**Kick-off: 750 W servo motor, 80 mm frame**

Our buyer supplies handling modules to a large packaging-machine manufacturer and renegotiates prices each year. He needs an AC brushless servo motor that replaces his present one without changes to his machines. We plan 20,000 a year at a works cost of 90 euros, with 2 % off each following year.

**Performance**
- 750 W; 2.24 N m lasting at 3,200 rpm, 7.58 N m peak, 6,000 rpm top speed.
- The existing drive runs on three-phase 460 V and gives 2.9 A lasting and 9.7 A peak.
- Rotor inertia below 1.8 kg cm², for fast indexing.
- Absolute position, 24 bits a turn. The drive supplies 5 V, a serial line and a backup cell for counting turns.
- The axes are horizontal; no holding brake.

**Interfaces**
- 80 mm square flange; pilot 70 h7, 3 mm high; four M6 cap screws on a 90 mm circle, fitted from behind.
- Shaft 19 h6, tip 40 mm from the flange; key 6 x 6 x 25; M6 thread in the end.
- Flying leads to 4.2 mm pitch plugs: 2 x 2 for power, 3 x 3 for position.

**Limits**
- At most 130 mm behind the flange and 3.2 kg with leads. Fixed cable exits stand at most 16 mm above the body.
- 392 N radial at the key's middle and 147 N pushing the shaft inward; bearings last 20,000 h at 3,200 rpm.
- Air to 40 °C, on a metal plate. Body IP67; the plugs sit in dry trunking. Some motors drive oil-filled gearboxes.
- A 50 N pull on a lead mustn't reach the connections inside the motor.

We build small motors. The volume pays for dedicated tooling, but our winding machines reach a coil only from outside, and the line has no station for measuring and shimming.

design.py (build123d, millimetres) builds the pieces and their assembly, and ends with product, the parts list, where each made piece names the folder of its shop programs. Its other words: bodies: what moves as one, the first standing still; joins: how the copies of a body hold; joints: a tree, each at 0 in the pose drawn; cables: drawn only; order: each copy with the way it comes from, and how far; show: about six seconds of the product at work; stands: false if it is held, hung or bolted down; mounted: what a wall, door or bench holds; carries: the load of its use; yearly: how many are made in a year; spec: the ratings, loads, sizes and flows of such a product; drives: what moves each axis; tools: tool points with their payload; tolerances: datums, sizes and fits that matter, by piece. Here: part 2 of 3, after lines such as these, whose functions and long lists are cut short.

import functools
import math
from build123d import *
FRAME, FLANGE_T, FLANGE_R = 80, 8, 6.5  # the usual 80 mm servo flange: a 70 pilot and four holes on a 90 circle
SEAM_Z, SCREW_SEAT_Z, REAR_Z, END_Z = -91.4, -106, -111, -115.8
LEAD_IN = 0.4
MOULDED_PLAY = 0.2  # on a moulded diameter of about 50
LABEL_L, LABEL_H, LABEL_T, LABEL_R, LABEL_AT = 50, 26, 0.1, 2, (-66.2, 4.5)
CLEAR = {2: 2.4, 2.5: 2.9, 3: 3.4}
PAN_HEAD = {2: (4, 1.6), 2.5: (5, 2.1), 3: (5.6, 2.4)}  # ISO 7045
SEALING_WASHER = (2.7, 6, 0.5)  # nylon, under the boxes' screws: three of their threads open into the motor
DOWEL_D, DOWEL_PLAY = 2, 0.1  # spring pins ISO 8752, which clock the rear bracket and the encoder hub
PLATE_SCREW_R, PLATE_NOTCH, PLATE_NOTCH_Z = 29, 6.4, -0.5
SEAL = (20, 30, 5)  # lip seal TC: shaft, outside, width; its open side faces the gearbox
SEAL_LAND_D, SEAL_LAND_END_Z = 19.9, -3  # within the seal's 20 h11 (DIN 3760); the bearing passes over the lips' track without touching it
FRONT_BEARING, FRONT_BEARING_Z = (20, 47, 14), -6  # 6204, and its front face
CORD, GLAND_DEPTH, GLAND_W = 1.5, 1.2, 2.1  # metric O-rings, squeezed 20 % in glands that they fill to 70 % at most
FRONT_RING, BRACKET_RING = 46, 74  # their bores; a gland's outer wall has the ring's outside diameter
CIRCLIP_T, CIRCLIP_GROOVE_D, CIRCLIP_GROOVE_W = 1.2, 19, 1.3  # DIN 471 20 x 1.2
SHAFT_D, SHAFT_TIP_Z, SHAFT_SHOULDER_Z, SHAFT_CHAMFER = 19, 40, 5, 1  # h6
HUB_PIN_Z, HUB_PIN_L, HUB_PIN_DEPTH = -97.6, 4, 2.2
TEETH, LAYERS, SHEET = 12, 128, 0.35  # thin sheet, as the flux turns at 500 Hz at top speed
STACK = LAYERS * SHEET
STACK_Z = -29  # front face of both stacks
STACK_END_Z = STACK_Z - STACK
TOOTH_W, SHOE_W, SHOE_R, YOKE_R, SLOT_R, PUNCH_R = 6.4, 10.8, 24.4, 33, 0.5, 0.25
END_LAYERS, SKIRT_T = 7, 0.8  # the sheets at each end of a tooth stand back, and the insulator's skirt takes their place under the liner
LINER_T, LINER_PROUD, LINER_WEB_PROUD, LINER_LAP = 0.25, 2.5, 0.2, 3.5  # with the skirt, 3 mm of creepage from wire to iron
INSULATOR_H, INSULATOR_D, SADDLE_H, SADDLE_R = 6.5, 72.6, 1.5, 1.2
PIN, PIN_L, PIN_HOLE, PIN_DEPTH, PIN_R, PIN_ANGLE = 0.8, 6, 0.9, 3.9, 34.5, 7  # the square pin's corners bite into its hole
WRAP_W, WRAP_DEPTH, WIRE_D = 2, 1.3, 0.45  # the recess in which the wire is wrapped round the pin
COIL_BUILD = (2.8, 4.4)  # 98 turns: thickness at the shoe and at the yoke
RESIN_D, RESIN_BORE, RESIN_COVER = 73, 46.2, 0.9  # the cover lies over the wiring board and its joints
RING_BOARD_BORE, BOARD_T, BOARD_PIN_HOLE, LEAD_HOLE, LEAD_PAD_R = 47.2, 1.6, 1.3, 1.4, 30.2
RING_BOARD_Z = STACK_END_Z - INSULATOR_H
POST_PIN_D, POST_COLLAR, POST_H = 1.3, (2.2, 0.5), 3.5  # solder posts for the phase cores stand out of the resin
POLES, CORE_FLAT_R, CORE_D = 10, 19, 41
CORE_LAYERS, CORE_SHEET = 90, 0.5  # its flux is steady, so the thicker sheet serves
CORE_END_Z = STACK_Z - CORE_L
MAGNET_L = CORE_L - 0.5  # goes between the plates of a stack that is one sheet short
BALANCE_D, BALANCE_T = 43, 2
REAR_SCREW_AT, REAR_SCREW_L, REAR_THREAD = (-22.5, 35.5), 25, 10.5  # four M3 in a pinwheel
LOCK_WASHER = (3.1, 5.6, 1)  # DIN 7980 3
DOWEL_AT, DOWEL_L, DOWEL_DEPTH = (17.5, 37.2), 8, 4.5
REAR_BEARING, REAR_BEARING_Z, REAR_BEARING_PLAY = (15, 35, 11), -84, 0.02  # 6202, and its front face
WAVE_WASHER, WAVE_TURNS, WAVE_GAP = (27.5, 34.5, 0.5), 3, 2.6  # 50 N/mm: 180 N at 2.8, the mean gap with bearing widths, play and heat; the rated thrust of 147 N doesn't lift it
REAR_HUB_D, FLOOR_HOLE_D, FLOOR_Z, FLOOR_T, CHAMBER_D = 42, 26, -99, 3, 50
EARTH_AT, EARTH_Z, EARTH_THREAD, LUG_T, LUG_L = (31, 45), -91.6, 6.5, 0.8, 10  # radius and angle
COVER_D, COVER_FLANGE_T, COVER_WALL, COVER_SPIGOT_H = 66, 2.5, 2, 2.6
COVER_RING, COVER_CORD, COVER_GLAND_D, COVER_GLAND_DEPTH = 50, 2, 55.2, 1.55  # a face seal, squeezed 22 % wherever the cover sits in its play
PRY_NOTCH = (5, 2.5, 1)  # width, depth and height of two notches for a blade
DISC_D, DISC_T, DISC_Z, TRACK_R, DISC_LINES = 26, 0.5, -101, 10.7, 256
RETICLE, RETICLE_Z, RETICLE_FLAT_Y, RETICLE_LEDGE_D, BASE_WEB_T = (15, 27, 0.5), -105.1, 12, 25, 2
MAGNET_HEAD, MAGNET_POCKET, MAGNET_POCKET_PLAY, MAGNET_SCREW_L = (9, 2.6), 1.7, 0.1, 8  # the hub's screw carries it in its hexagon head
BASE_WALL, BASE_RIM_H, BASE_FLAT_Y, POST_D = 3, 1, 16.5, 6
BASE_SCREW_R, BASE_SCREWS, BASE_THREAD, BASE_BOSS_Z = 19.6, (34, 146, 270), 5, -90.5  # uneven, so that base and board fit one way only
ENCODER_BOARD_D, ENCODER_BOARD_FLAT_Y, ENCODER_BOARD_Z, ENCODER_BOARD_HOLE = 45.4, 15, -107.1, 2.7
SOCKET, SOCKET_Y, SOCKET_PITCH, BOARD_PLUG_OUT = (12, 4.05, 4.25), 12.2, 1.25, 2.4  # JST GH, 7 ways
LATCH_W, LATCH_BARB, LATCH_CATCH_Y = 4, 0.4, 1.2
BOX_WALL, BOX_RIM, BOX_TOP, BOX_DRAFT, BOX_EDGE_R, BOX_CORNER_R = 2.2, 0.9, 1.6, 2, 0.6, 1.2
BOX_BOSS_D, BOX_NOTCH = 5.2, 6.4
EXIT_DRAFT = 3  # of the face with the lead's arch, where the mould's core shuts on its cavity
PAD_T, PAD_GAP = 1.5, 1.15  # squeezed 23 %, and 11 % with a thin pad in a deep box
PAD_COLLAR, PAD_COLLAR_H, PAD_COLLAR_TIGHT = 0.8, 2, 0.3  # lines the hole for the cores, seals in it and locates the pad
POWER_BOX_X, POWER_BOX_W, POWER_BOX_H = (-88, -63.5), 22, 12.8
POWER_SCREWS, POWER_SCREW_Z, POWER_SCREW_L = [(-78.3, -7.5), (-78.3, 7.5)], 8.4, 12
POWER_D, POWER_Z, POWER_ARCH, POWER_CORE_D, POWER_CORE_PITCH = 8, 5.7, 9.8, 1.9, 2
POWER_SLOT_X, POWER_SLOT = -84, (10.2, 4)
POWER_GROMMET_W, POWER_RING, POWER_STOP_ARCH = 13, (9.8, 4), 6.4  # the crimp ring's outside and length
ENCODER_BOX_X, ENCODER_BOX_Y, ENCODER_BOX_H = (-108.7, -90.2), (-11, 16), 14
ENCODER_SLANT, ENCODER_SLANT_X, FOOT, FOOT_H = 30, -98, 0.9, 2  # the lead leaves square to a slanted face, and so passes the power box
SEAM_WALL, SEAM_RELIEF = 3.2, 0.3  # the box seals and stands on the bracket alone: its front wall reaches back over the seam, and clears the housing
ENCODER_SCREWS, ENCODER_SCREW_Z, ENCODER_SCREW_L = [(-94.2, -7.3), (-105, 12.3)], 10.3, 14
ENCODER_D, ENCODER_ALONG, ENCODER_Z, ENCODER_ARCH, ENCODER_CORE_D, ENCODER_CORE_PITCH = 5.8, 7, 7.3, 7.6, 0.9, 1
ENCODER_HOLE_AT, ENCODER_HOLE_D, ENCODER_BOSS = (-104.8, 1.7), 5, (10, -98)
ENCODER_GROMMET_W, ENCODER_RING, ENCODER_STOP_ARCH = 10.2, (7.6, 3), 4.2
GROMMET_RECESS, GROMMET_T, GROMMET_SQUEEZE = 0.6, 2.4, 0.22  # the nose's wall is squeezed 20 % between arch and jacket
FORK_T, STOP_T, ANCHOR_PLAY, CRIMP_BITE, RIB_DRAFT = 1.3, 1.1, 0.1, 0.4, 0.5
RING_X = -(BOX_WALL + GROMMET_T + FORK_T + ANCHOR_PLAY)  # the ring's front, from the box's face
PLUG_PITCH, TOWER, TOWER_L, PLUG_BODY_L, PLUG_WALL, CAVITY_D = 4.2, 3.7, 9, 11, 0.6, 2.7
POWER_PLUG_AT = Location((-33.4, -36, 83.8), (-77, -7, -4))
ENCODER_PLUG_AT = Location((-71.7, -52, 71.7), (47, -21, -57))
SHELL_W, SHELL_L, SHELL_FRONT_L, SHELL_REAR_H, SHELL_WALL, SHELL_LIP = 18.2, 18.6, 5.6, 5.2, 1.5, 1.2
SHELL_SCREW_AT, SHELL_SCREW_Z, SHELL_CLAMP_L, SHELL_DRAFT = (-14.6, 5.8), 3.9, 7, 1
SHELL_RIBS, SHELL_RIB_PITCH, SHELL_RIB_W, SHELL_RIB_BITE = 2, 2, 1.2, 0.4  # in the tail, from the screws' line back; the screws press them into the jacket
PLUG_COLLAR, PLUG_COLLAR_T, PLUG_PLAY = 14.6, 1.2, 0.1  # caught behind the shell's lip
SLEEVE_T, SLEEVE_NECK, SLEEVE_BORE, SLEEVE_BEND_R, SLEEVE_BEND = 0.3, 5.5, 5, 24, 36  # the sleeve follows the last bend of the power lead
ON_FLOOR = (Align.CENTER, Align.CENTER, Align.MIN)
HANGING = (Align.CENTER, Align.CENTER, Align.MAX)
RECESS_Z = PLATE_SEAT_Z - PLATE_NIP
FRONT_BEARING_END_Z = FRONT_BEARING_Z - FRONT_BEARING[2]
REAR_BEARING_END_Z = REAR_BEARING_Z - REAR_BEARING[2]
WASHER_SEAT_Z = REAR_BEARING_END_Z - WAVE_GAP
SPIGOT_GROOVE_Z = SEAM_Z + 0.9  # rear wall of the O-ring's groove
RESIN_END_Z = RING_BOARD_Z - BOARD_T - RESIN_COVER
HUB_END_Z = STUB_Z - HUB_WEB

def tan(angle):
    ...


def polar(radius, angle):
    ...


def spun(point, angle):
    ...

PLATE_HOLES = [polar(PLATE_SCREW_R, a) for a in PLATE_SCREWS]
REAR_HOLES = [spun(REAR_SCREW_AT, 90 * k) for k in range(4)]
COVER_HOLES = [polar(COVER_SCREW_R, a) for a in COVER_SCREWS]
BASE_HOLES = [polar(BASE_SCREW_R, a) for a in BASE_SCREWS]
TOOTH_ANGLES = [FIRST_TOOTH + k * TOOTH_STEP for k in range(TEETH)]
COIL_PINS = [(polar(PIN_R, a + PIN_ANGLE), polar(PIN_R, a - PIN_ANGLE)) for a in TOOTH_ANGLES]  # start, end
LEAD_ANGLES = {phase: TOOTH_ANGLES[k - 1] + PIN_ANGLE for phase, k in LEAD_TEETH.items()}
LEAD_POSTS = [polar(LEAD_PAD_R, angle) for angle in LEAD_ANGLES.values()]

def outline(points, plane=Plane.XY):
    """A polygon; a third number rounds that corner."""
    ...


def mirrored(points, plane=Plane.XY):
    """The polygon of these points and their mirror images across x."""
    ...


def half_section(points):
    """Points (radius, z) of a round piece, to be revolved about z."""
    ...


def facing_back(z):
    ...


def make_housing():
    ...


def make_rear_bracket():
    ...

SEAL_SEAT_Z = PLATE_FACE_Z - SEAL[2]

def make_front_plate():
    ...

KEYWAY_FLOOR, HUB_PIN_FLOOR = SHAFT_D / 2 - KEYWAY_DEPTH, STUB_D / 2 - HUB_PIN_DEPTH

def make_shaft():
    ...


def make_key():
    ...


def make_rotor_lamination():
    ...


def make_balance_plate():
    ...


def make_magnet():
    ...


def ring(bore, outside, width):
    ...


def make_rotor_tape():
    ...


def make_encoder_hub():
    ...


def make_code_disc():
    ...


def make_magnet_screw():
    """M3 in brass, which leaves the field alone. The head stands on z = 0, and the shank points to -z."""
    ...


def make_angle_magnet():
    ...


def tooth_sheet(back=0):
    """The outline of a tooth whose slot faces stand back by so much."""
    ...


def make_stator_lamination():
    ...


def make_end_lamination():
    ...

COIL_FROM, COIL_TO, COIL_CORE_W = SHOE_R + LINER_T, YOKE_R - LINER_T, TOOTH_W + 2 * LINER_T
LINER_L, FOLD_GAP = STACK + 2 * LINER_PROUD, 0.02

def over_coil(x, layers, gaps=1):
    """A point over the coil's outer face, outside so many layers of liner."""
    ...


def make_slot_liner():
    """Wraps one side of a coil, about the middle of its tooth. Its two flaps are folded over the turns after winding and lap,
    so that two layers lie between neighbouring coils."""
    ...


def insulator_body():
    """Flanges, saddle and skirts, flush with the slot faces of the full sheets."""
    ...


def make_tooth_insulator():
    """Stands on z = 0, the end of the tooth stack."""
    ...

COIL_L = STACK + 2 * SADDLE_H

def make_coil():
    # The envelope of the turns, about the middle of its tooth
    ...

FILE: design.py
def make_coil_pin():
    with BuildPart() as pin:
        with BuildSketch():
            RectangleRounded(PIN, PIN, 0.1)
        extrude(amount=PIN_L)
    return pin.part


def make_wiring_board():
    with BuildPart() as board:
        add(ring(RING_BOARD_BORE, INSULATOR_D, BOARD_T))
        with Locations(*[pin for pair in COIL_PINS for pin in pair]):
            Hole(BOARD_PIN_HOLE / 2)
        with Locations(*LEAD_POSTS):
            Hole(LEAD_HOLE / 2)
    return board.part


def make_lead_post():
    """Its collar stands on z = 0, the back of the wiring board."""
    with BuildPart() as post:
        with Locations((0, 0, -BOARD_T)):
            Cylinder(POST_PIN_D / 2, BOARD_T + POST_H, align=ON_FLOOR)
        Cylinder(POST_COLLAR[0] / 2, POST_COLLAR[1], align=ON_FLOOR)
    return post.part


def make_winding_resin():
    """Cast under vacuum round the closed and wired stator, on a mandrel in its bore.
    It fills the slots, shuts their mouths, and embeds the end turns and the wiring board."""
    # What soaks into the coils, round their corners and under the liners is left out
    middle, lap = STACK_Z - STACK / 2, YOKE_R - LINER_T - LINER_LAP
    wrapped = [over_coil(SHOE_R, 1), over_coil(lap, 1), over_coil(lap, 2, 2), over_coil(YOKE_R, 2, 2)]
    turns = list(zip((COIL_FROM, COIL_TO), COIL_BUILD))
    with BuildPart() as tooth:  # the room that a wound tooth takes, about its middle
        extrude(mirrored([(x, COIL_CORE_W / 2 + build) for x, build in turns]), COIL_L, both=True)
        extrude(mirrored([(x, COIL_L / 2 + build) for x, build in turns], Plane.XZ), COIL_L, both=True, mode=Mode.INTERSECT)
        extrude(mirrored(wrapped), LINER_L / 2, both=True)
        extrude(tooth_sheet(), STACK / 2, both=True)
        with Locations((0, 0, STACK / 2), Location((0, 0, -STACK / 2), (180, 0, 0))):
            add(insulator_body())
        with Locations(*[(*polar(PIN_R, side * PIN_ANGLE), RING_BOARD_Z - middle + WRAP_DEPTH / 2) for side in (1, -1)]):
            Box(COIL_TO - COIL_FROM, 2 * WIRE_D, 2 * WIRE_D, align=(Align.MAX, Align.CENTER, Align.CENTER))  # the coil's two ends
    with BuildPart() as resin:
        with Locations((0, 0, RESIN_END_Z)):
            add(ring(RESIN_BORE, RESIN_D, STACK_Z + INSULATOR_H - RESIN_END_Z))
        with Locations(*[Location((0, 0, middle), (0, 0, angle)) for angle in TOOTH_ANGLES]):
            add(tooth.part, mode=Mode.SUBTRACT)
        with Locations((0, 0, RING_BOARD_Z - BOARD_T)):
            add(ring(RING_BOARD_BORE, INSULATOR_D, BOARD_T), mode=Mode.SUBTRACT)
        with Locations(*[(*pin, RING_BOARD_Z) for pair in COIL_PINS for pin in pair]):
            Cylinder(BOARD_PIN_HOLE / 2, PIN_L - PIN_DEPTH, align=HANGING, mode=Mode.SUBTRACT)
        with Locations(*[Location((*post, RING_BOARD_Z - BOARD_T), (180, 0, 0)) for post in LEAD_POSTS]):
            add(make_lead_post(), mode=Mode.SUBTRACT)
    return resin.part


# ================================================================ encoder
BASE_WEB_Z = RETICLE_Z - RETICLE[2]  # the web's rear face, flush with the reticle


def reticle_outline(play=0):
    """Its flat turns the windows to the two read heads."""
    with BuildSketch() as plan:
        Circle((RETICLE[1] + play) / 2)
        with Locations((0, -RETICLE_FLAT_Y - play / 2)):
            Rectangle(RETICLE[1], RETICLE[1], align=(Align.CENTER, Align.MAX), mode=Mode.SUBTRACT)
    return plan.sketch


def make_reticle():
    with BuildPart() as reticle:
        extrude(reticle_outline(), RETICLE[2])
        Hole(RETICLE[0] / 2)
    return reticle.part


def make_encoder_base():
    radius, rim, top = (CHAMBER_D - MOULDED_PLAY) / 2, (ENCODER_BOARD_D + MOULDED_PLAY) / 2, ENCODER_BOARD_Z - BASE_RIM_H
    bore, web, parting = radius - BASE_WALL, BASE_WEB_Z + BASE_WEB_T, BASE_WEB_Z + BASE_WEB_T / 2
    with BuildPart() as base:
        # the stepped seat centres the board, and the web carries the reticle
        revolve(half_section([(bore + 0.1, FLOOR_Z), (radius - LEAD_IN, FLOOR_Z), (radius, FLOOR_Z - LEAD_IN), (radius - 0.1, top), (rim + 0.3, top), (rim, top + 0.3),
                              (rim, ENCODER_BOARD_Z), (bore + 0.05, ENCODER_BOARD_Z), (bore, BASE_WEB_Z), (RETICLE_LEDGE_D / 2, BASE_WEB_Z),
                              (RETICLE_LEDGE_D / 2, web), (bore, web, 0.5)]), Axis.Z)
        with BuildSketch(Plane.XY.offset(parting)) as wall:  # a straight wall closes the top, and leaves room for the cores
            with Locations((0, BASE_FLAT_Y - 1)):
                Rectangle(2 * math.sqrt((radius - 1) ** 2 - BASE_FLAT_Y ** 2), 2.6)
        with BuildSketch(Plane.XY.offset(parting)) as posts:  # three posts for the screws
            for angle in BASE_SCREWS:
                with Locations(polar(BASE_SCREW_R + 0.5, angle)):
                    RectangleRounded(POST_D + 1, POST_D, 2, rotation=angle)
        for plan in (wall, posts):
            for end in (FLOOR_Z, ENCODER_BOARD_Z):
                extrude(plan.sketch, end - parting, taper=1)
        flat = [(BASE_FLAT_Y, FLOOR_Z), (BASE_FLAT_Y - 0.2, top), (CHAMBER_D, top), (CHAMBER_D, FLOOR_Z)]
        extrude(outline(flat, Plane.YZ), CHAMBER_D, both=True, mode=Mode.SUBTRACT)
        extrude(Plane.XY.offset(BASE_WEB_Z) * reticle_outline(MOULDED_PLAY), RETICLE[2], mode=Mode.SUBTRACT)
        with Locations(*[(x, y, FLOOR_Z) for x, y in BASE_HOLES]):
            Cylinder(CLEAR[2.5] / 2, FLOOR_Z - ENCODER_BOARD_Z, align=HANGING, mode=Mode.SUBTRACT)
    return base.part


def make_encoder_board():
    with BuildPart() as board:
        with BuildSketch():
            Circle(ENCODER_BOARD_D / 2)
            with Locations((0, ENCODER_BOARD_FLAT_Y)):
                Rectangle(CHAMBER_D, CHAMBER_D, align=(Align.CENTER, Align.MIN), mode=Mode.SUBTRACT)
            with Locations(*BASE_HOLES):
                Circle(ENCODER_BOARD_HOLE / 2, mode=Mode.SUBTRACT)
        extrude(amount=BOARD_T)
    return board.part


def make_board_socket():
    """Stands on z = 0 with its mouth toward +y; the window in its roof takes the plug's latch."""
    width, depth, height = SOCKET
    with BuildPart() as socket:
        Box(width, depth, height, align=ON_FLOOR)
        with Locations((0, 0.4, 0.5)):
            Box(width - 2, depth - 0.8, height - 1.4, align=ON_FLOOR, mode=Mode.SUBTRACT)
        with Locations((0, LATCH_CATCH_Y + 0.1, 1)):
            Box(LATCH_W + 0.2, 1.8, height, align=(Align.CENTER, Align.MAX, Align.MIN), mode=Mode.SUBTRACT)
    return socket.part


def make_board_plug():
    width, depth, height = SOCKET
    top, rear = height - 0.9, depth / 2 + BOARD_PLUG_OUT
    with BuildPart() as plug:
        with Locations((0, 0.4 + BOARD_PLUG_OUT / 2, 0.5)):
            Box(width - 2, depth - 0.8 + BOARD_PLUG_OUT, height - 1.4, align=ON_FLOOR)
        with Locations((0, -0.8, top - 0.9)):
            Box(LATCH_W + 0.6, 2 * depth, 1, align=(Align.CENTER, Align.MIN, Align.MIN), mode=Mode.SUBTRACT)
        latch = [(-1, top - 0.4), (rear, top - 0.4), (rear, top + 0.6), (rear - 1.2, top + 0.6), (rear - 1.4, top), (LATCH_CATCH_Y, top),
                 (LATCH_CATCH_Y, top + LATCH_BARB), (LATCH_CATCH_Y - 0.3, top + LATCH_BARB), (LATCH_CATCH_Y - 1.3, top), (-1, top)]
        extrude(outline(latch, Plane.YZ), LATCH_W / 2, both=True)
        with Locations(*[((k - 3) * SOCKET_PITCH, rear, 1.7) for k in range(7)]):
            Box(1, 4, 1.2, mode=Mode.SUBTRACT)
    return plug.part


def make_encoder_cover():
    outside, lip, flange = (CHAMBER_D - MOULDED_PLAY) / 2, REAR_Z + COVER_SPIGOT_H, REAR_Z - COVER_FLANGE_T
    with BuildPart() as cover:
        revolve(half_section([
            (0, END_Z), (outside - 0.3, END_Z, 1.5), (outside, flange, 0.5), (COVER_D / 2 - 0.05, flange, 0.6), (COVER_D / 2, REAR_Z), (outside, REAR_Z),
            (outside - 0.03, lip - 0.6), (outside - 0.35, lip), (outside - COVER_WALL + 0.1, lip), (outside - COVER_WALL - 0.1, END_Z + COVER_WALL, 1), (0, END_Z + COVER_WALL)]), Axis.Z)
        with Locations(*[(x, y, REAR_Z) for x, y in COVER_HOLES]):
            Cylinder(CLEAR[2.5] / 2, COVER_FLANGE_T, align=HANGING, mode=Mode.SUBTRACT)
        width, depth, high = PRY_NOTCH
        with Locations((0, COVER_D / 2, REAR_Z), (0, -COVER_D / 2, REAR_Z)):
            Box(width, 2 * depth, high, align=HANGING, mode=Mode.SUBTRACT)
    return cover.part


# ================================================================ cable boxes
def box_outline(corners, inset=0):
    with BuildSketch() as plan:
        add(outline(corners))
        if inset:
            offset(amount=-inset, kind=Kind.INTERSECTION)
        fillet(plan.vertices(), BOX_CORNER_R if inset <= 0 else 0.6)
    return plan.sketch


def arch(x, y, z, width):
    """An opening across x: round over z, and open below."""
    with BuildSketch(Plane.YZ.offset(x)) as opening:
        with Locations((y, z)):
            Circle(width / 2)
            Trapezoid(width + 2 * z * tan(1), z, 89, align=(Align.CENTER, Align.MAX))
    return opening.sketch


def screw_notch(screw, ways, width, z):
    """The seat of a screw's head: round behind the screw, and open toward each of the ways."""
    with BuildSketch(Plane.XY.offset(z)) as notch:
        with Locations((screw[0] + sum(w[0] for w in ways) * width, screw[1] + sum(w[1] for w in ways) * width)):
            RectangleRounded(*[width * (1 + 2 * any(w[k] for w in ways)) for k in (0, 1)], width / 2 - 0.2)
    return notch.sketch


def drafted_block(corners, height, exit_at, outset=0):
    """Its sides lean by the usual draft, and the face that the lead leaves leans further."""
    with BuildPart() as block:
        with BuildSketch():
            add(outline(corners))
            offset(amount=outset, kind=Kind.INTERSECTION)
        extrude(amount=height, taper=BOX_DRAFT)
        split(bisect_by=Plane(exit_at * Location((outset, 0, 0), (0, 90 - EXIT_DRAFT, 0))), keep=Keep.BOTTOM)
        fillet(block.edges().filter_by(Plane.XY, reverse=True), BOX_CORNER_R)
    return block.part


def box_skin(corners, height, exit_at, foot):
    with BuildPart() as skin:
        add(drafted_block(corners, height, exit_at))
        fillet(skin.faces().sort_by(Axis.Z)[-1].edges(), BOX_EDGE_R)
        if foot:
            add(drafted_block(corners, FOOT_H, exit_at, foot))
    return skin.part


def anchor_ribs(height, level, cable_d, ring_size, stop_arch, spans):
    """Fork and stop about the crimp ring, in the lead's frame; they hang from the roof and end over the pad."""
    stop_x = RING_X - ring_size[1] - ANCHOR_PLAY
    with BuildPart() as ribs:
        for x, thick, width, span in zip((RING_X + ANCHOR_PLAY + FORK_T, stop_x), (FORK_T, STOP_T), (cable_d + ANCHOR_PLAY, stop_arch), spans):
            with BuildSketch(Plane.XY.offset(PAD_T)):
                with Locations((x - thick / 2, 0)):
                    Rectangle(thick - 0.1, span)
            extrude(amount=height, taper=-RIB_DRAFT)
            extrude(arch(x + 0.2, 0, level, width), -thick - 0.4, mode=Mode.SUBTRACT)
    return ribs.part


def cable_box(corners, inside, ledge, height, screws, ways, screw_z, exit_at, level, arch_w, ring_size, ribs, foot=0):
    """A cap whose rim stands on the motor, and whose ledge and screw bosses squeeze the pad."""
    with BuildPart() as room:
        extrude(inside, height - BOX_TOP, taper=BOX_DRAFT)
        for screw, way in zip(screws, ways):
            extrude(screw_notch(screw, way, BOX_NOTCH + 2, screw_z - BOX_TOP), height, taper=-1, mode=Mode.SUBTRACT)
            extrude(screw_notch(screw, way, BOX_BOSS_D, 0), height, taper=-0.6, mode=Mode.SUBTRACT)
        extrude(exit_at * arch(RING_X, 0, level, ring_size[0] + 2 * ANCHOR_PLAY), -ring_size[1] - 2 * ANCHOR_PLAY)
        add(exit_at * ribs, mode=Mode.SUBTRACT)
        extrude(ledge, PAD_GAP)
    with BuildPart() as box:
        add(box_skin(corners, height, exit_at, foot))
        add(room.part, mode=Mode.SUBTRACT)
        for screw, way in zip(screws, ways):
            extrude(screw_notch(screw, way, BOX_NOTCH, screw_z), height, taper=-BOX_DRAFT, mode=Mode.SUBTRACT)
            with Locations(screw):
                Cone(CLEAR[2.5] / 2 + 0.1, CLEAR[2.5] / 2 - 0.05, screw_z, align=ON_FLOOR, mode=Mode.SUBTRACT)
        extrude(exit_at * arch(foot, 0, level, arch_w), -(foot + BOX_WALL + 0.6), mode=Mode.SUBTRACT)
    return box.part


POWER_BOX = [(x, y * POWER_BOX_W / 2) for x, y in ((POWER_BOX_X[0], -1), (POWER_BOX_X[1], -1), (POWER_BOX_X[1], 1), (POWER_BOX_X[0], 1))]
POWER_WAYS = [[(0, -1)], [(0, 1)]]
POWER_EXIT = Location((POWER_BOX_X[1], 0))  # a lead's frame: on the box's face, with x outward


def encoder_plan(front):
    """Corners of the encoder box, with its front wall at this x."""
    (rear, _), (near, far) = ENCODER_BOX_X, ENCODER_BOX_Y
    return [(rear, near), (front, near), (front, far - (front - ENCODER_SLANT_X) / tan(ENCODER_SLANT)), (ENCODER_SLANT_X, far), (rear, far)]


ENCODER_BOX = encoder_plan(ENCODER_BOX_X[1])
ENCODER_WAYS = [[(1, 0), (0, -1)], [(-1, 0), (0, 1)]]
ENCODER_EXIT = Location((ENCODER_SLANT_X, ENCODER_BOX_Y[1]), ENCODER_SLANT) * Location((0, -ENCODER_ALONG))


def make_power_box():
    ribs = anchor_ribs(POWER_BOX_H, POWER_Z, POWER_D, POWER_RING, POWER_STOP_ARCH, (POWER_BOX_W, POWER_BOX_W))
    return cable_box(POWER_BOX, box_outline(POWER_BOX, BOX_WALL), box_outline(POWER_BOX, BOX_RIM), POWER_BOX_H, POWER_SCREWS, POWER_WAYS, POWER_SCREW_Z,
                     POWER_EXIT, POWER_Z, POWER_ARCH, POWER_RING, ribs)


def make_encoder_box():
    ribs = anchor_ribs(ENCODER_BOX_H, ENCODER_Z, ENCODER_D, ENCODER_RING, ENCODER_STOP_ARCH, (30, 12))
    inside = box_outline(encoder_plan(ENCODER_BOX_X[1] - SEAM_WALL + BOX_WALL), BOX_WALL)
    with BuildPart() as box:
        add(cable_box(ENCODER_BOX, inside, box_outline(encoder_plan(SEAM_Z), BOX_RIM - FOOT), ENCODER_BOX_H, ENCODER_SCREWS, ENCODER_WAYS, ENCODER_SCREW_Z,
                      ENCODER_EXIT, ENCODER_Z, ENCODER_ARCH, ENCODER_RING, ribs, FOOT))
        with Locations((SEAM_Z - 0.2, 0)):
            Box(SEAM_WALL, FRAME, SEAM_RELIEF, align=(Align.MIN, Align.CENTER, Align.MIN), mode=Mode.SUBTRACT)
    return box.part


def make_power_pad():
    with BuildPart() as pad:
        with BuildSketch():
            add(box_outline(POWER_BOX, BOX_RIM + 0.1))
            with Locations(*POWER_SCREWS):
                Circle(CLEAR[2.5] / 2, mode=Mode.SUBTRACT)
        extrude(amount=PAD_T)
        with Locations(POWER_EXIT * Location((RING_X - POWER_RING[1] / 2, 0, POWER_Z - POWER_RING[0] / 2))):  # a bed for the crimp ring
            Box(POWER_RING[1] + 0.4, POWER_RING[0] - 3, PAD_T, align=ON_FLOOR, mode=Mode.SUBTRACT)
        for inset, mode in ((-PAD_COLLAR_TIGHT, Mode.ADD), (2 * PAD_COLLAR, Mode.SUBTRACT)):
            with BuildSketch(Plane.XY.offset(-PAD_COLLAR_H)):
                with Locations((POWER_SLOT_X, 0)):
                    SlotOverall(POWER_SLOT[0] - inset, POWER_SLOT[1] - inset, rotation=90)
            extrude(amount=PAD_COLLAR_H + PAD_T, mode=mode)
    return pad.part


def make_encoder_pad():
    with BuildPart() as pad:
        with BuildSketch():
            add(box_outline(encoder_plan(SEAM_Z), BOX_RIM - FOOT + 0.1))
            with Locations(*ENCODER_SCREWS):
                Circle(CLEAR[2.5] / 2, mode=Mode.SUBTRACT)
        extrude(amount=PAD_T)
        with Locations(ENCODER_EXIT * Location((RING_X - ENCODER_RING[1] / 2, 0))):  # a bed for the crimp ring
            Box(ENCODER_RING[1] - 0.6, ENCODER_RING[0] / 2, ENCODER_Z - ENCODER_RING[0] / 2, align=ON_FLOOR)
        with Locations((*ENCODER_HOLE_AT, PAD_T)):
            Cylinder((ENCODER_HOLE_D + PAD_COLLAR_TIGHT) / 2, PAD_COLLAR_H + PAD_T, align=HANGING)
            Hole(ENCODER_HOLE_D / 2 - PAD_COLLAR)
    return pad.part


def make_power_potting():
    """Fills the pad's collar round the cores, so that water which creeps up the lead from the open plug stays in the box."""
    with BuildPart() as potting:
        with BuildSketch(Plane.XY.offset(-PAD_COLLAR_H)):
            SlotOverall(POWER_SLOT[0] - 2 * PAD_COLLAR, POWER_SLOT[1] - 2 * PAD_COLLAR, rotation=90)
            with GridLocations(0, POWER_CORE_PITCH, 1, 4):
                Circle(POWER_CORE_D / 2, mode=Mode.SUBTRACT)
        extrude(amount=PAD_COLLAR_H + PAD_T)
    return potting.part


def make_encoder_potting():
    with BuildPart() as potting:
        with BuildSketch(Plane.XY.offset(-PAD_COLLAR_H)):
            Circle(ENCODER_HOLE_D / 2 - PAD_COLLAR)
            with Locations((0, 0), *[polar(ENCODER_CORE_PITCH, angle) for angle in range(30, 360, 60)]):
                Circle(ENCODER_CORE_D / 2, mode=Mode.SUBTRACT)
        extrude(amount=PAD_COLLAR_H + PAD_T)
    return potting.part


def grommet(level, width, box_h, arch_w, cable_d):
    """The nose is squeezed in the arch and onto the pad; the flange is shut in between the box's wall and its fork."""
    top, foot = box_h - BOX_TOP - ANCHOR_PLAY, PAD_GAP - (level - cable_d / 2) / 10
    with BuildPart() as block:
        extrude(arch(-GROMMET_RECESS, 0, level, arch_w + GROMMET_SQUEEZE), GROMMET_RECESS - BOX_WALL - 0.5)
        side = [(-width / 2, 0), (width / 2, 0), (width / 2, top, 1), (-width / 2, top, 1)]
        extrude(outline(side, Plane.YZ.offset(-BOX_WALL - GROMMET_T)), GROMMET_T - 0.2)
        split(bisect_by=Plane.XY.offset(foot))
        with BuildSketch(Plane.YZ):
            with Locations((0, level)):
                Circle((cable_d - GROMMET_SQUEEZE) / 2)
        extrude(amount=-BOX_WALL - GROMMET_T, mode=Mode.SUBTRACT)
    return block.part


def make_power_grommet():
    return grommet(POWER_Z, POWER_GROMMET_W, POWER_BOX_H, POWER_ARCH, POWER_D)


def make_encoder_grommet():
    return grommet(ENCODER_Z, ENCODER_GROMMET_W, ENCODER_BOX_H, ENCODER_ARCH, ENCODER_D)


def crimp_ring(cable_d, size):
    """As crimped: its waist bites into the jacket."""
    (outside, length), r, bite = size, cable_d / 2, CRIMP_BITE
    waist = [(0, 0), (0, 0.6), (-bite, 0.6 + bite), (-bite, length - 0.6 - bite), (0, length - 0.6), (0, length)]
    with BuildPart() as part:
        revolve(half_section([*[(r + u, z) for u, z in waist], *[(outside / 2 + u, z) for u, z in waist[::-1]]]), Axis.Z)
    return part.part


def make_label():
    with BuildPart() as label:
        with BuildSketch():
            RectangleRounded(LABEL_L, LABEL_H, LABEL_R)
        extrude(amount=LABEL_T)
    return label.part


# ================================================================ plugs
def ways_of(count):
    return [((i - (count - 1) / 2) * PLUG_PITCH, (k - (count - 1) / 2) * PLUG_PITCH) for k in range(count) for i in range(count)]


def plug_housing(count, collar):
    """A latching plug of count x count ways at 4.2 mm pitch; every other tower is bevelled, which keys it."""
    side, top = count * PLUG_PITCH + 2 * PLUG_WALL, count * PLUG_PITCH / 2 + PLUG_WALL
    rear = -SHELL_LIP - PLUG_COLLAR_T if collar else 0
    with BuildPart() as plug:
        with BuildSketch(Plane.YZ.offset(rear)):
            RectangleRounded(side, side, 0.3)
        extrude(amount=PLUG_BODY_L - rear)
        with BuildSketch(Plane.YZ.offset(rear)):
            Rectangle(*((PLUG_COLLAR, PLUG_COLLAR) if collar else (side + 0.8, side + 1.2)))
        extrude(amount=PLUG_COLLAR_T if collar else 0.8)
        for n, (y, z) in enumerate(ways_of(count)):
            with BuildSketch(Plane.YZ.offset(PLUG_BODY_L)) as tower:
                with Locations((y, z)):
                    Rectangle(TOWER, TOWER)
                if (n // count + n % count) % 2:
                    chamfer(tower.vertices().group_by(Axis.Y)[0], 0.8)
            extrude(amount=TOWER_L)
        with BuildSketch(Plane.YZ.offset(rear)):
            with Locations(*ways_of(count)):
                Circle(CAVITY_D / 2) if collar else RectangleRounded(CAVITY_D, CAVITY_D, 0.7)
        extrude(amount=PLUG_BODY_L + TOWER_L - rear, mode=Mode.SUBTRACT)
        # the latch: a rocker on a web, with its hook over the towers
        latch = [(1, top + 2.2), (6.5, top + 1.4), (6.5, top), (8, top), (8, top + 1.4), (13, top + 1.4), (13, top + 0.3), (13.8, top + 0.3), (15.2, top + 1.8),
                 (15.2, top + 2.5), (7, top + 2.5), (3.2, top + 3), (3, top + 3.6), (1, top + 3.6)]
        extrude(outline(latch, Plane.XZ), 1.7, both=True)
        for y in (-2.9, 2.9):  # guards beside the latch
            extrude(outline([(0.8, top), (6, top), (5, top + 1.6), (1.6, top + 1.6)], Plane.XZ.offset(y)), 0.4, both=True)
        if not collar:
            with Locations((PLUG_BODY_L / 2, 0, -top)):
                Box(PLUG_BODY_L, 3.8, 0.5)
    return plug.part


def make_power_plug():
    return plug_housing(2, collar=False)


def make_encoder_plug():
    return plug_housing(3, collar=True)


def make_contact():
    """A crimp socket along x: wire barrel, body and mouth."""
    with BuildPart() as contact:
        revolve(outline([(3, 1), (3, 1.2), (8, 1.2), (8, CAVITY_D / 2), (12, CAVITY_D / 2), (12, 1), (18.5, 1), (18.5, 0.7), (11, 0.7), (11, 0), (9, 0), (9, 1)]), Axis.X)
    return contact.part


def shell_skin():
    half = SHELL_W / 2
    with BuildPart() as skin:
        with BuildSketch():
            with Locations((-SHELL_L / 2, 0)):
                RectangleRounded(SHELL_L, SHELL_W, 0.6)
        extrude(amount=half, taper=SHELL_DRAFT)
        extrude(outline([(-SHELL_FRONT_L, half), (-SHELL_L, half), (-SHELL_L, SHELL_REAR_H)], Plane.XZ), half, both=True, mode=Mode.SUBTRACT)
    return skin.part

def shell_half(nuts):
    """Half of the encoder plug's strain relief, over z = 0. Its lip holds the plug's collar and its tail clamps the lead."""
    half, opening, (sx, sy) = SHELL_W / 2, 1.5 * PLUG_PITCH + PLUG_WALL + PLUG_PLAY, SHELL_SCREW_AT
    inner, clamp = half - SHELL_WALL, SHELL_CLAMP_L - SHELL_L
    slope = (half - SHELL_REAR_H) / (SHELL_L - SHELL_FRONT_L)
    with BuildPart() as room:
        with BuildSketch():
            with Locations(((clamp - SHELL_LIP) / 2 + PLUG_PLAY / 2, 0)):
                RectangleRounded(-SHELL_LIP - clamp + 2 * PLUG_PLAY, 2 * inner, 0.3)
        extrude(amount=half, taper=SHELL_DRAFT)
        roof = [(0, 0), (0, inner), (-SHELL_FRONT_L, inner), (clamp, inner + (clamp + SHELL_FRONT_L) * slope), (clamp, 0)]
        extrude(outline(roof, Plane.XZ), half, both=True, mode=Mode.INTERSECT)
        for side in (1, -1):  # stops behind the plug's collar
            with BuildSketch():
                with Locations((-SHELL_LIP - PLUG_COLLAR_T - 2 * PLUG_PLAY - 0.5, side * inner)):
                    Rectangle(1, 2.4)
            extrude(amount=half, taper=-0.5, mode=Mode.SUBTRACT)
    with BuildPart() as shell:
        add(shell_skin())
        add(room.part, mode=Mode.SUBTRACT)
        with BuildSketch(Plane.YZ):
            Trapezoid(2 * opening + 0.3, opening, 90 - SHELL_DRAFT, align=(Align.CENTER, Align.MIN))
        extrude(amount=-2 * SHELL_LIP, mode=Mode.SUBTRACT)
        with BuildSketch(Plane.YZ.offset(-SHELL_L)):
            Circle(ENCODER_D / 2)
        extrude(amount=SHELL_CLAMP_L + 0.5, mode=Mode.SUBTRACT)
        with BuildSketch():
            with Locations(*[(sx - k * SHELL_RIB_PITCH, -ENCODER_D / 2) for k in range(SHELL_RIBS)]):
                Trapezoid(SHELL_RIB_W, SHELL_RIB_BITE, 45, align=(Align.CENTER, Align.MIN))
        revolve(axis=-Axis.X, revolution_arc=180)
        with Locations((sx, sy), (sx, -sy)):
            Cone(CLEAR[2] / 2, CLEAR[2] / 2 - 0.07, SHELL_SCREW_Z, align=ON_FLOOR, mode=Mode.SUBTRACT)
        with BuildSketch(Plane.XY.offset(SHELL_SCREW_Z)):
            with Locations((sx, sy), (sx, -sy)):
                RegularPolygon(2.05, 6, major_radius=False) if nuts else Circle(PAN_HEAD[2][0] / 2 + 0.15)
        extrude(amount=half, taper=-SHELL_DRAFT, mode=Mode.SUBTRACT)
    return shell.part


def make_shell_top():
    return shell_half(nuts=False)


def make_shell_bottom():
    return shell_half(nuts=True)


def make_shrink_sleeve():
    """The jacket ends at z = 0: the neck runs on along z, and the lap bends back toward +x."""
    r, neck = POWER_D / 2, SLEEVE_BORE / 2
    with BuildPart() as sleeve:
        with BuildSketch():
            Circle(r + SLEEVE_T)
            Circle(r, mode=Mode.SUBTRACT)
        revolve(axis=Axis((SLEEVE_BEND_R, 0, 0), (0, -1, 0)), revolution_arc=SLEEVE_BEND)
        revolve(half_section([(r, 0), (r + SLEEVE_T, 0), (r + SLEEVE_T, 0.6, 1), (neck + SLEEVE_T, 1.9, 1), (neck + SLEEVE_T, SLEEVE_NECK),
                              (neck, SLEEVE_NECK), (neck, 1.7), (r, 0.4)]), Axis.Z)
    return sleeve.part


# ================================================================ standard parts
def bearing_rings(size, inner_od):
    # Both stand on z = 0; the shields and the path of the balls are one solid with the outer ring
    bore, outside, width = size
    gap, shield, edge = inner_od / 2 + 0.3, outside / 2 - (outside - bore) / 9, 0.6
    pitch, ball = (bore + outside) / 4, (outside - bore) * 0.145
    with BuildPart() as inner:
        revolve(half_section([(bore / 2, 0, edge), (inner_od / 2, 0), (inner_od / 2, width), (bore / 2, width, edge)]), Axis.Z)
        with Locations((0, 0, width / 2)):
            Torus(pitch, ball + 0.03, mode=Mode.SUBTRACT)
    with BuildPart() as outer:
        revolve(half_section([(gap, 0.3), (shield, 0.3), (shield, 0), (outside / 2, 0, edge), (outside / 2, width, edge), (shield, width), (shield, width - 0.3), (gap, width - 0.3)]), Axis.Z)
        with Locations((0, 0, width / 2)):
            Torus(pitch, ball)
    return inner.part, outer.part


def make_circlip():
    with BuildPart() as clip:
        with BuildSketch():
            with Locations((0, -0.6)):
                Circle(CIRCLIP_GROOVE_D / 2 + 2)
            with Locations((-2.6, 11.3), (2.6, 11.3)):
                Circle(2)
                Circle(1, mode=Mode.SUBTRACT)
            Circle(CIRCLIP_GROOVE_D / 2, mode=Mode.SUBTRACT)
            Rectangle(1.6, CIRCLIP_GROOVE_D, align=(Align.CENTER, Align.MIN), mode=Mode.SUBTRACT)
        extrude(amount=CIRCLIP_T)
    return clip.part


def make_wave_washer():
    """Drawn at the height of its gap. Its turns lie flat here, with windows between them in place of the waves."""
    bore, outside, t = WAVE_WASHER
    pitch = (WAVE_GAP - t) / (WAVE_TURNS - 1)
    with BuildPart() as washer:
        add(ring(bore, outside, WAVE_GAP))
        for k in range(1, WAVE_TURNS):
            with Locations(*[Location((0, 0, k * pitch), (0, 0, 60 * k + a)) for a in (0, 120, 240)]):
                Box(outside, 0.6 * outside, pitch - t, align=(Align.MIN, Align.CENTER, Align.MAX), mode=Mode.SUBTRACT)
    return washer.part


def make_shaft_seal():
    """Its back stands on z = 0, and its open side shows the garter spring. The lips are drawn into the shaft, and the rubber case 0.1 into its bore."""
    lip, case, width = SEAL_LAND_D / 2 - 0.2, SEAL[1] / 2 + 0.1, SEAL[2]
    with BuildPart() as seal:
        revolve(half_section([
            (case - 0.5, 0), (case, 0.5), (case, width, 0.4), (case - 1.6, width, 0.2), (case - 1.6, 1.6), (lip + 1.7, 1.6), (lip + 1.7, width - 0.4, 0.2),
            (lip + 0.8, width - 0.4), (lip, width - 1.3), (lip + 0.9, 1.4), (lip + 0.1, 0.6), (lip + 0.1, 0.2), (lip + 1.2, 0)]), Axis.Z)
        with Locations((0, 0, width - 1.6)):
            Torus(lip + 1.9, 0.6)
    return seal.part


def o_ring(bore, cord=CORD):
    with BuildPart() as part:
        Torus((bore + cord) / 2, cord / 2)
    return part.part


def spring_pin(length):
    # As it sits in its hole, with the slit closed
    with BuildPart() as pin:
        add(ring(0.6 * DOWEL_D, DOWEL_D, length))
        chamfer(pin.edges().filter_by(GeomType.CIRCLE).sort_by(SortBy.RADIUS)[2:], 0.25)
    return pin.part


def screw(size, length, head, drive):
    """The head stands on z = 0, and the shank points to -z."""
    d, h = head
    crown = {"cross": [(d / 2, 0.45 * h), (0.42 * d, 0.8 * h, 0.2 * d), (0.25 * d, h)], "socket": [(d / 2, h - 0.3), (d / 2 - 0.3, h)]}
    with BuildPart() as part:
        revolve(half_section([(0, -length), (0.38 * size, -length), (size / 2, 0.12 * size - length), (size / 2, 0), (d / 2, 0), *crown[drive], (0, h)]), Axis.Z)
        with BuildSketch(facing_back(h)):
            if drive == "cross":
                Rectangle(0.58 * d, 0.13 * d)
                Rectangle(0.13 * d, 0.58 * d)
            else:
                RegularPolygon(1.25, 6, major_radius=False)
        extrude(amount=0.55 * h, mode=Mode.SUBTRACT)
    return part.part


def pan_screw(size, length):
    return screw(size, length, PAN_HEAD[size], "cross")


def make_shell_nut():
    with BuildPart() as nut:
        with BuildSketch():
            RegularPolygon(2, 6, major_radius=False)
            Circle(1, mode=Mode.SUBTRACT)
        extrude(amount=1.6)
    return nut.part


def make_lock_washer():
    with BuildPart() as washer:
        add(ring(*LOCK_WASHER))
        Box(LOCK_WASHER[1], 0.3, 3 * LOCK_WASHER[2], align=(Align.MIN, Align.CENTER, Align.CENTER), mode=Mode.SUBTRACT)
    return washer.part


def make_sealing_washer():
    return ring(*SEALING_WASHER)


def make_earth_lug():
    """Ring terminal for M3; its barrel points to -x."""
    with BuildPart() as lug:
        with BuildSketch():
            Circle(2.8)
            Rectangle(LUG_L / 2 + 1, 2.4, align=(Align.MAX, Align.CENTER))
            Circle(1.6, mode=Mode.SUBTRACT)
        extrude(amount=LUG_T)
        with BuildSketch(Plane.YZ.offset(-LUG_L)):
            with Locations((0, 2 * LUG_T)):
                Circle(2 * LUG_T)
                Circle(1, mode=Mode.SUBTRACT)
        extrude(amount=LUG_L / 2)
    return lug.part


# ================================================================ places
MOTOR = Location(Plane.YZ.shift_origin((0, 0, FRAME / 2)))
TOP = Location((0, 0, FRAME))


def on_axis(z, angle=0, back=False, at=(0, 0)):
    """A place on the motor's axis; "back" turns the piece's z toward the rear."""
    return MOTOR * Location((*at, z), (0, 0, angle)) * Location((0, 0, 0), (180 * back, 0, 0))


def lead_end(place, x, y=0, z=0):
    return tuple((place * Location((x, y, z))).position)


def heading(place):
    return tuple(place.x_axis.direction)


ENCODER_BOARD_AT = MOTOR * Location((0, 0, ENCODER_BOARD_Z), (0, 180, 0))
SOCKET_AT = ENCODER_BOARD_AT * Location((0, SOCKET_Y, BOARD_T))
LUG_AT = on_axis(EARTH_Z, at=polar(*EARTH_AT))
JACKET_END = Plane(Location(Plane((-55.4, -33.4, 88.7), x_dir=(0.18, 0.7, 0.7), z_dir=(0.97, -0.23, -0.02))))
BOX_SEATS = [(*p, POWER_SCREW_Z) for p in POWER_SCREWS] + [(*p, ENCODER_SCREW_Z) for p in ENCODER_SCREWS]
STACK_MIDDLE_Z = STACK_Z - STACK / 2
END_SHEETS, FULL_SHEETS = [*range(END_LAYERS), *range(LAYERS - END_LAYERS, LAYERS)], range(END_LAYERS, LAYERS - END_LAYERS)
POWER_RING_AT, ENCODER_RING_AT = (TOP * place * Location((RING_X, 0, z), (0, -90, 0)) for place, z in ((POWER_EXIT, POWER_Z), (ENCODER_EXIT, ENCODER_Z)))
ENCODER_WAYS_USED = (0, 1, 3, 4, 6, 7, 8)
SHELL_SCREWS = [(SHELL_SCREW_AT[0], side * SHELL_SCREW_AT[1]) for side in (1, -1)]

if __name__ == "__main__":
    stator_lamination, rotor_lamination, liner, insulator = make_stator_lamination(), make_rotor_lamination(), make_slot_liner(), make_tooth_insulator()
    coil, coil_pin, magnet, balance_plate, contact = make_coil(), make_coil_pin(), make_magnet(), make_balance_plate(), make_contact()
    front_inner, front_outer = bearing_rings(FRONT_BEARING, 28.6)
    rear_inner, rear_outer = bearing_rings(REAR_BEARING, 21.4)
    short_screw, base_screw, shell_screw, shell_nut = pan_screw(2.5, 8), pan_screw(2.5, 14), pan_screw(2, 10), make_shell_nut()
    power_screw, encoder_screw = pan_screw(2.5, POWER_SCREW_L), pan_screw(2.5, ENCODER_SCREW_L)
    rear_screw, lock_washer = screw(3, REAR_SCREW_L, (5.5, 3), "socket"), make_lock_washer()
    sealing_washer, end_lamination, lead_post = make_sealing_washer(), make_end_lamination(), make_lead_post()
    assembly = Compound(children=[
        MOTOR * make_housing(),  # Housing-1
        MOTOR * make_front_plate(),  # Front plate-1
        MOTOR * make_rear_bracket(),  # Rear bracket-1
        MOTOR * make_encoder_cover(),  # Encoder cover-1
        *[on_axis(STACK_Z - (n + 1) * SHEET, a) * stator_lamination for a in TOOTH_ANGLES for n in FULL_SHEETS],  # Stator lamination
        *[on_axis(STACK_Z - (n + 1) * SHEET, a) * end_lamination for a in TOOTH_ANGLES for n in END_SHEETS],  # End lamination
        *[on_axis(STACK_MIDDLE_Z, a, back) * liner for a in TOOTH_ANGLES for back in (False, True)],  # Slot liner
        *[on_axis(z, a, z < STACK_Z) * insulator for a in TOOTH_ANGLES for z in (STACK_Z, STACK_END_Z)],  # Tooth insulator
        *[on_axis(STACK_MIDDLE_Z, a) * coil for a in TOOTH_ANGLES],  # Coil
        *[on_axis(RING_BOARD_Z + PIN_DEPTH, a, True, pin) * coil_pin for a, pair in zip(TOOTH_ANGLES, COIL_PINS) for pin in pair],  # Coil pin
        on_axis(RING_BOARD_Z - BOARD_T) * make_wiring_board(),  # Wiring board-1
        *[on_axis(RING_BOARD_Z - BOARD_T, back=True, at=p) * lead_post for p in LEAD_POSTS],  # Lead post
        MOTOR * make_winding_resin(),  # Winding resin-1
        MOTOR * make_shaft(),  # Shaft-1
        Location((SHAFT_TIP_Z, 0, FRAME / 2 + KEYWAY_FLOOR)) * make_key(),  # Key-1
        *[on_axis(STACK_Z - (n + 1) * CORE_SHEET) * rotor_lamination for n in range(CORE_LAYERS)],  # Rotor lamination
        *[on_axis(z) * balance_plate for z in (STACK_Z, CORE_END_Z - BALANCE_T)],  # Balance plate
        *[on_axis(STACK_Z - MAGNET_L, 360 * k / POLES) * magnet for k in range(POLES)],  # Magnet
        on_axis(CORE_END_Z) * make_rotor_tape(),  # Rotor tape-1
        on_axis(FRONT_BEARING_END_Z) * front_inner,  # Front bearing inner ring-1
        on_axis(FRONT_BEARING_END_Z) * front_outer,  # Front bearing outer ring-1
        on_axis(REAR_BEARING_END_Z) * rear_inner,  # Rear bearing inner ring-1
        on_axis(REAR_BEARING_END_Z) * rear_outer,  # Rear bearing outer ring-1
        on_axis(FRONT_BEARING_Z) * make_circlip(),  # Retaining ring-1
        on_axis(WASHER_SEAT_Z) * make_wave_washer(),  # Wave washer-1
        on_axis(SEAL_SEAT_Z) * make_shaft_seal(),  # Shaft seal-1
        on_axis((RECESS_Z + FRONT_BEARING_Z) / 2) * o_ring(FRONT_RING),  # Front O-ring-1
        on_axis(SPIGOT_GROOVE_Z + GLAND_W / 2) * o_ring(BRACKET_RING),  # Bracket O-ring-1
        on_axis(REAR_Z + COVER_GLAND_DEPTH / 2) * o_ring(COVER_RING, COVER_CORD),  # Cover O-ring-1
        on_axis(SEAM_Z + DOWEL_DEPTH - DOWEL_L, at=DOWEL_AT) * spring_pin(DOWEL_L),  # Bracket pin-1
        *[on_axis(PLATE_NOTCH_Z, at=p) * short_screw for p in PLATE_HOLES],  # Plate screw
        *[on_axis(SCREW_SEAT_Z, back=True, at=p) * lock_washer for p in REAR_HOLES],  # Lock washer
        *[on_axis(SCREW_SEAT_Z - LOCK_WASHER[2], back=True, at=p) * rear_screw for p in REAR_HOLES],  # Bracket screw
        *[on_axis(REAR_Z - COVER_FLANGE_T, back=True, at=p) * short_screw for p in COVER_HOLES],  # Cover screw
        LUG_AT * make_earth_lug(),  # Earth lug-1
        LUG_AT * Location((0, 0, LUG_T)) * lock_washer,  # Earth washer-1
        LUG_AT * Location((0, 0, LUG_T + LOCK_WASHER[2])) * pan_screw(3, 6),  # Earth screw-1
        MOTOR * Location((0, HUB_PIN_FLOOR, HUB_PIN_Z), (-90, 0, 0)) * spring_pin(HUB_PIN_L),  # Hub pin-1
        MOTOR * make_encoder_hub(),  # Encoder hub-1
        on_axis(DISC_Z, back=True) * make_code_disc(),  # Code disc-1
        on_axis(HUB_END_Z, back=True) * make_magnet_screw(),  # Magnet screw-1
        on_axis(HUB_END_Z - MAGNET_HEAD[1] + MAGNET_POCKET, back=True) * make_angle_magnet(),  # Angle magnet-1
        MOTOR * make_encoder_base(),  # Encoder base-1
        on_axis(BASE_WEB_Z) * make_reticle(),  # Reticle-1
        ENCODER_BOARD_AT * make_encoder_board(),  # Encoder board-1
        SOCKET_AT * make_board_socket(),  # Board socket-1
        SOCKET_AT * make_board_plug(),  # Board plug-1
        *[on_axis(ENCODER_BOARD_Z - BOARD_T, back=True, at=p) * base_screw for p in BASE_HOLES],  # Board screw
        TOP * make_power_pad(),  # Power pad-1
        TOP * Location((POWER_SLOT_X, 0)) * make_power_potting(),  # Power potting-1
        TOP * POWER_EXIT * make_power_grommet(),  # Power grommet-1
        POWER_RING_AT * crimp_ring(POWER_D, POWER_RING),  # Power crimp ring-1
        TOP * make_power_box(),  # Power box-1
        *[TOP * Location((*p, POWER_SCREW_Z + SEALING_WASHER[2])) * power_screw for p in POWER_SCREWS],  # Power box screw
        TOP * make_encoder_pad(),  # Encoder pad-1
        TOP * Location(ENCODER_HOLE_AT) * make_encoder_potting(),  # Encoder potting-1
        TOP * ENCODER_EXIT * make_encoder_grommet(),  # Encoder grommet-1
        ENCODER_RING_AT * crimp_ring(ENCODER_D, ENCODER_RING),  # Encoder crimp ring-1
        TOP * make_encoder_box(),  # Encoder box-1
        *[TOP * Location((*p, ENCODER_SCREW_Z + SEALING_WASHER[2])) * encoder_screw for p in ENCODER_SCREWS],  # Encoder box screw
        *[TOP * Location(seat) * sealing_washer for seat in BOX_SEATS],  # Sealing washer
        Location((LABEL_AT[0], FRAME / 2, FRAME / 2 + LABEL_AT[1]), (-90, 0, 0)) * make_label(),  # Label-1
        Location(JACKET_END) * make_shrink_sleeve(),  # Shrink sleeve-1
        POWER_PLUG_AT * make_power_plug(),  # Power plug-1
        *[POWER_PLUG_AT * Location((0, *way)) * contact for way in ways_of(2)],  # Power contact
        ENCODER_PLUG_AT * make_encoder_plug(),  # Encoder plug-1
        *[ENCODER_PLUG_AT * Location((0, *ways_of(3)[k])) * contact for k in ENCODER_WAYS_USED],  # Encoder contact
        ENCODER_PLUG_AT * make_shell_top(),  # Shell top-1
        ENCODER_PLUG_AT * Location((0, 0, 0), (180, 0, 0)) * make_shell_bottom(),  # Shell bottom-1
        *[ENCODER_PLUG_AT * Location((*p, SHELL_SCREW_Z)) * shell_screw for p in SHELL_SCREWS],  # Shell screw
        *[ENCODER_PLUG_AT * Location((*p, -SHELL_SCREW_Z), (180, 0, 0)) * shell_nut for p in SHELL_SCREWS],  # Shell nut
    ])


# ================================================================ leads
def lead(d, finish, *through):
    return {"d": d, "finish": finish, "through": [["frame", list(at), list(way)] for at, way in through]}


def round_axis(radius, angle, z, turn, out=0, ahead=0):
    """A point inside the motor, and a way that is made of its parts round the axis, outward and along it."""
    return lead_end(MOTOR, *polar(radius, angle), z), (ahead, *spun((out, turn), angle))


BACK, DOWN, AHEAD = (-1, 0, 0), (0, 0, -1), (1, 0, 0)
POWER_JACKET_X = POWER_BOX_X[1] + RING_X - POWER_RING[1]
ENCODER_MOUTH = TOP * ENCODER_EXIT * Location((0, 0, ENCODER_Z))
ENCODER_JACKET = ENCODER_MOUTH * Location((RING_X - ENCODER_RING[1], 0, 0))
POWER_BEND_R, ENCODER_BEND_R = 5.9, 4
SLEEVE_START = Location(JACKET_END) * Location((SLEEVE_BEND_R, 0, 0), (0, -SLEEVE_BEND, 0)) * Location((-SLEEVE_BEND_R, 0, 0), (0, -90, 0))
POWER_LEAD = [((POWER_JACKET_X, 0, FRAME + POWER_Z), AHEAD), ((-62, 0, FRAME + POWER_Z), AHEAD),
              ((-43.2, -1.4, 85.2), (0.99, -0.05, 0.1)), ((-22.9, 1.8, 91.2), (0.83, 0.42, 0.36)), ((-8.1, 14.5, 96.1), (0.54, 0.84, 0.1)),
              ((-4.1, 35.2, 93.3), (-0.17, 0.91, -0.38)), ((-13.5, 49.1, 86.4), (-0.8, 0.52, -0.31)), ((-36.8, 56.6, 80.2), (-0.97, 0.25, 0.06)),
              ((-53.7, 56.9, 80.7), (-0.97, -0.2, 0.16)), ((-71.2, 48.3, 86), (-0.71, -0.59, 0.38)), ((-81.7, 31.4, 93.8), (-0.24, -0.93, 0.29)),
              ((-82.3, 11.5, 97.2), (0.14, -0.98, 0.11)), ((-77, -9, 97.6), (0.11, -0.99, -0.12)),
              (lead_end(SLEEVE_START, 0), heading(SLEEVE_START)), (tuple(JACKET_END.origin), tuple(JACKET_END.z_dir))]
ENCODER_LEAD = [(lead_end(ENCODER_JACKET, 0), heading(ENCODER_JACKET)), (lead_end(ENCODER_MOUTH, 1), heading(ENCODER_MOUTH)),
                ((-76.7, 18, 89.6), (0.97, 0.2, 0.14)), ((-53, 18.6, 92.7), (0.97, -0.13, 0.19)), ((-30.4, 22, 96.2), (0.77, 0.63, -0.08)),
                ((-23.5, 36.3, 91.6), (-0.04, 0.95, -0.32)), ((-33, 64, 84), (-0.12, 0.84, -0.53)), ((-37.2, 79.1, 78.4), (-0.53, 0.81, -0.25)),
                ((-57.6, 89.1, 75.5), (-0.99, 0.11, -0.02)), ((-79.8, 84.5, 78.8), (-0.84, -0.47, 0.27)), ((-95.2, 68.9, 86.2), (-0.46, -0.82, 0.34)),
                ((-101.8, 47.8, 93.5), (-0.12, -0.96, 0.26)), ((-101.7, 24.8, 98.3), (0.11, -0.98, 0.15)), ((-97, 0.2, 99.7), (0.24, -0.97, -0.08)),
                ((-91.2, -21.4, 93), (0.3, -0.83, -0.46)),
                (lead_end(ENCODER_PLUG_AT, -SHELL_L), heading(ENCODER_PLUG_AT)), (lead_end(ENCODER_PLUG_AT, SHELL_CLAMP_L - SHELL_L - 1), heading(ENCODER_PLUG_AT))]


def core_in_box(place, angle):
    """A power core from the jacket's end, back through the box and down the housing's slot."""
    y, (side, level) = place * POWER_CORE_PITCH, polar(POWER_CORE_PITCH / math.sqrt(2), angle)
    return [((POWER_JACKET_X, side, FRAME + POWER_Z + level), BACK), ((POWER_SLOT_X + POWER_BEND_R, (side + y) / 2, FRAME + POWER_Z + level / 2), (-1, (y - side) / 6, -level / 6)),
            ((POWER_SLOT_X, y, FRAME + POWER_Z - POWER_BEND_R), DOWN), ((POWER_SLOT_X, y, FRAME - PAD_COLLAR_H), DOWN)]


def core_to_post(phase, turn, *way):
    """A phase core round the back of the potted stator, through points (radius, angle, outward), to its post."""
    return [round_axis(radius, angle, POWER_SLOT_X, turn, out) for radius, angle, out in (*way, (LEAD_PAD_R, LEAD_ANGLES[phase], 0))]


# The earth core lies in a loop in the bracket's pocket: its slack lets the lug be screwed on while the bracket lies beside the housing
EARTH_LOOP = [round_axis(30, 108, -88, 0.9, -0.2, -0.4), round_axis(33.6, 160, -94, 1), round_axis(28.5, 173, -90.7, 0, -0.85, 0.53), round_axis(23.2, 158, -87.3, -1),
              round_axis(23.4, 100, -89, -1), (lead_end(LUG_AT, -LUG_L, 0, 2 * LUG_T), heading(LUG_AT)), (lead_end(LUG_AT, -LUG_L / 2 - 1, 0, 2 * LUG_T), heading(LUG_AT))]


def coil_end(angle, side):
    """The wire from a coil's rear end turn, through the insulator's recess, to its pin."""
    place, (x, y) = on_axis(RING_BOARD_Z + WRAP_DEPTH / 2, angle), polar(PIN_R, side * PIN_ANGLE)
    return [(lead_end(place, reach, y), heading(place)) for reach in (COIL_TO - 1, x - PIN / 2)]


def core_to_plug(way, *bow):
    """A power core from the jacket's end to its contact."""
    y, z = ways_of(2)[way]
    start = JACKET_END.origin + POWER_PLUG_AT.y_axis.direction * y / 2.1 + POWER_PLUG_AT.z_axis.direction * z / 2.1
    return [(tuple(start), tuple(JACKET_END.z_dir)), (tuple(start + JACKET_END.z_dir * SLEEVE_NECK), tuple(JACKET_END.z_dir)), *bow,
            (lead_end(POWER_PLUG_AT, 0, y, z), heading(POWER_PLUG_AT)), (lead_end(POWER_PLUG_AT, 8, y, z), heading(POWER_PLUG_AT))]


def core_to_board(k):
    """An encoder core from the jacket's end, down through the bracket to the board's plug."""
    u, v = (0, 0) if k == 3 else polar(ENCODER_CORE_PITCH, {0: 0, 1: 300, 2: 240, 4: 60, 5: 180, 6: 120}[k])
    (x, y), (du, dv) = ENCODER_HOLE_AT, spun((-u, v), ENCODER_SLANT)
    end = lead_end(SOCKET_AT, (3 - k) * SOCKET_PITCH, SOCKET[1] / 2 + BOARD_PLUG_OUT - 1, 1.7)
    inward = tuple(-w for w in heading(ENCODER_JACKET))
    return [(lead_end(ENCODER_JACKET, 0, v, u), inward), ((x + du, y + dv, FRAME + ENCODER_Z - ENCODER_BEND_R - 1), DOWN),
            ((x + du, y + dv, FRAME / 2 + CHAMBER_D / 2), DOWN), (end, DOWN)]
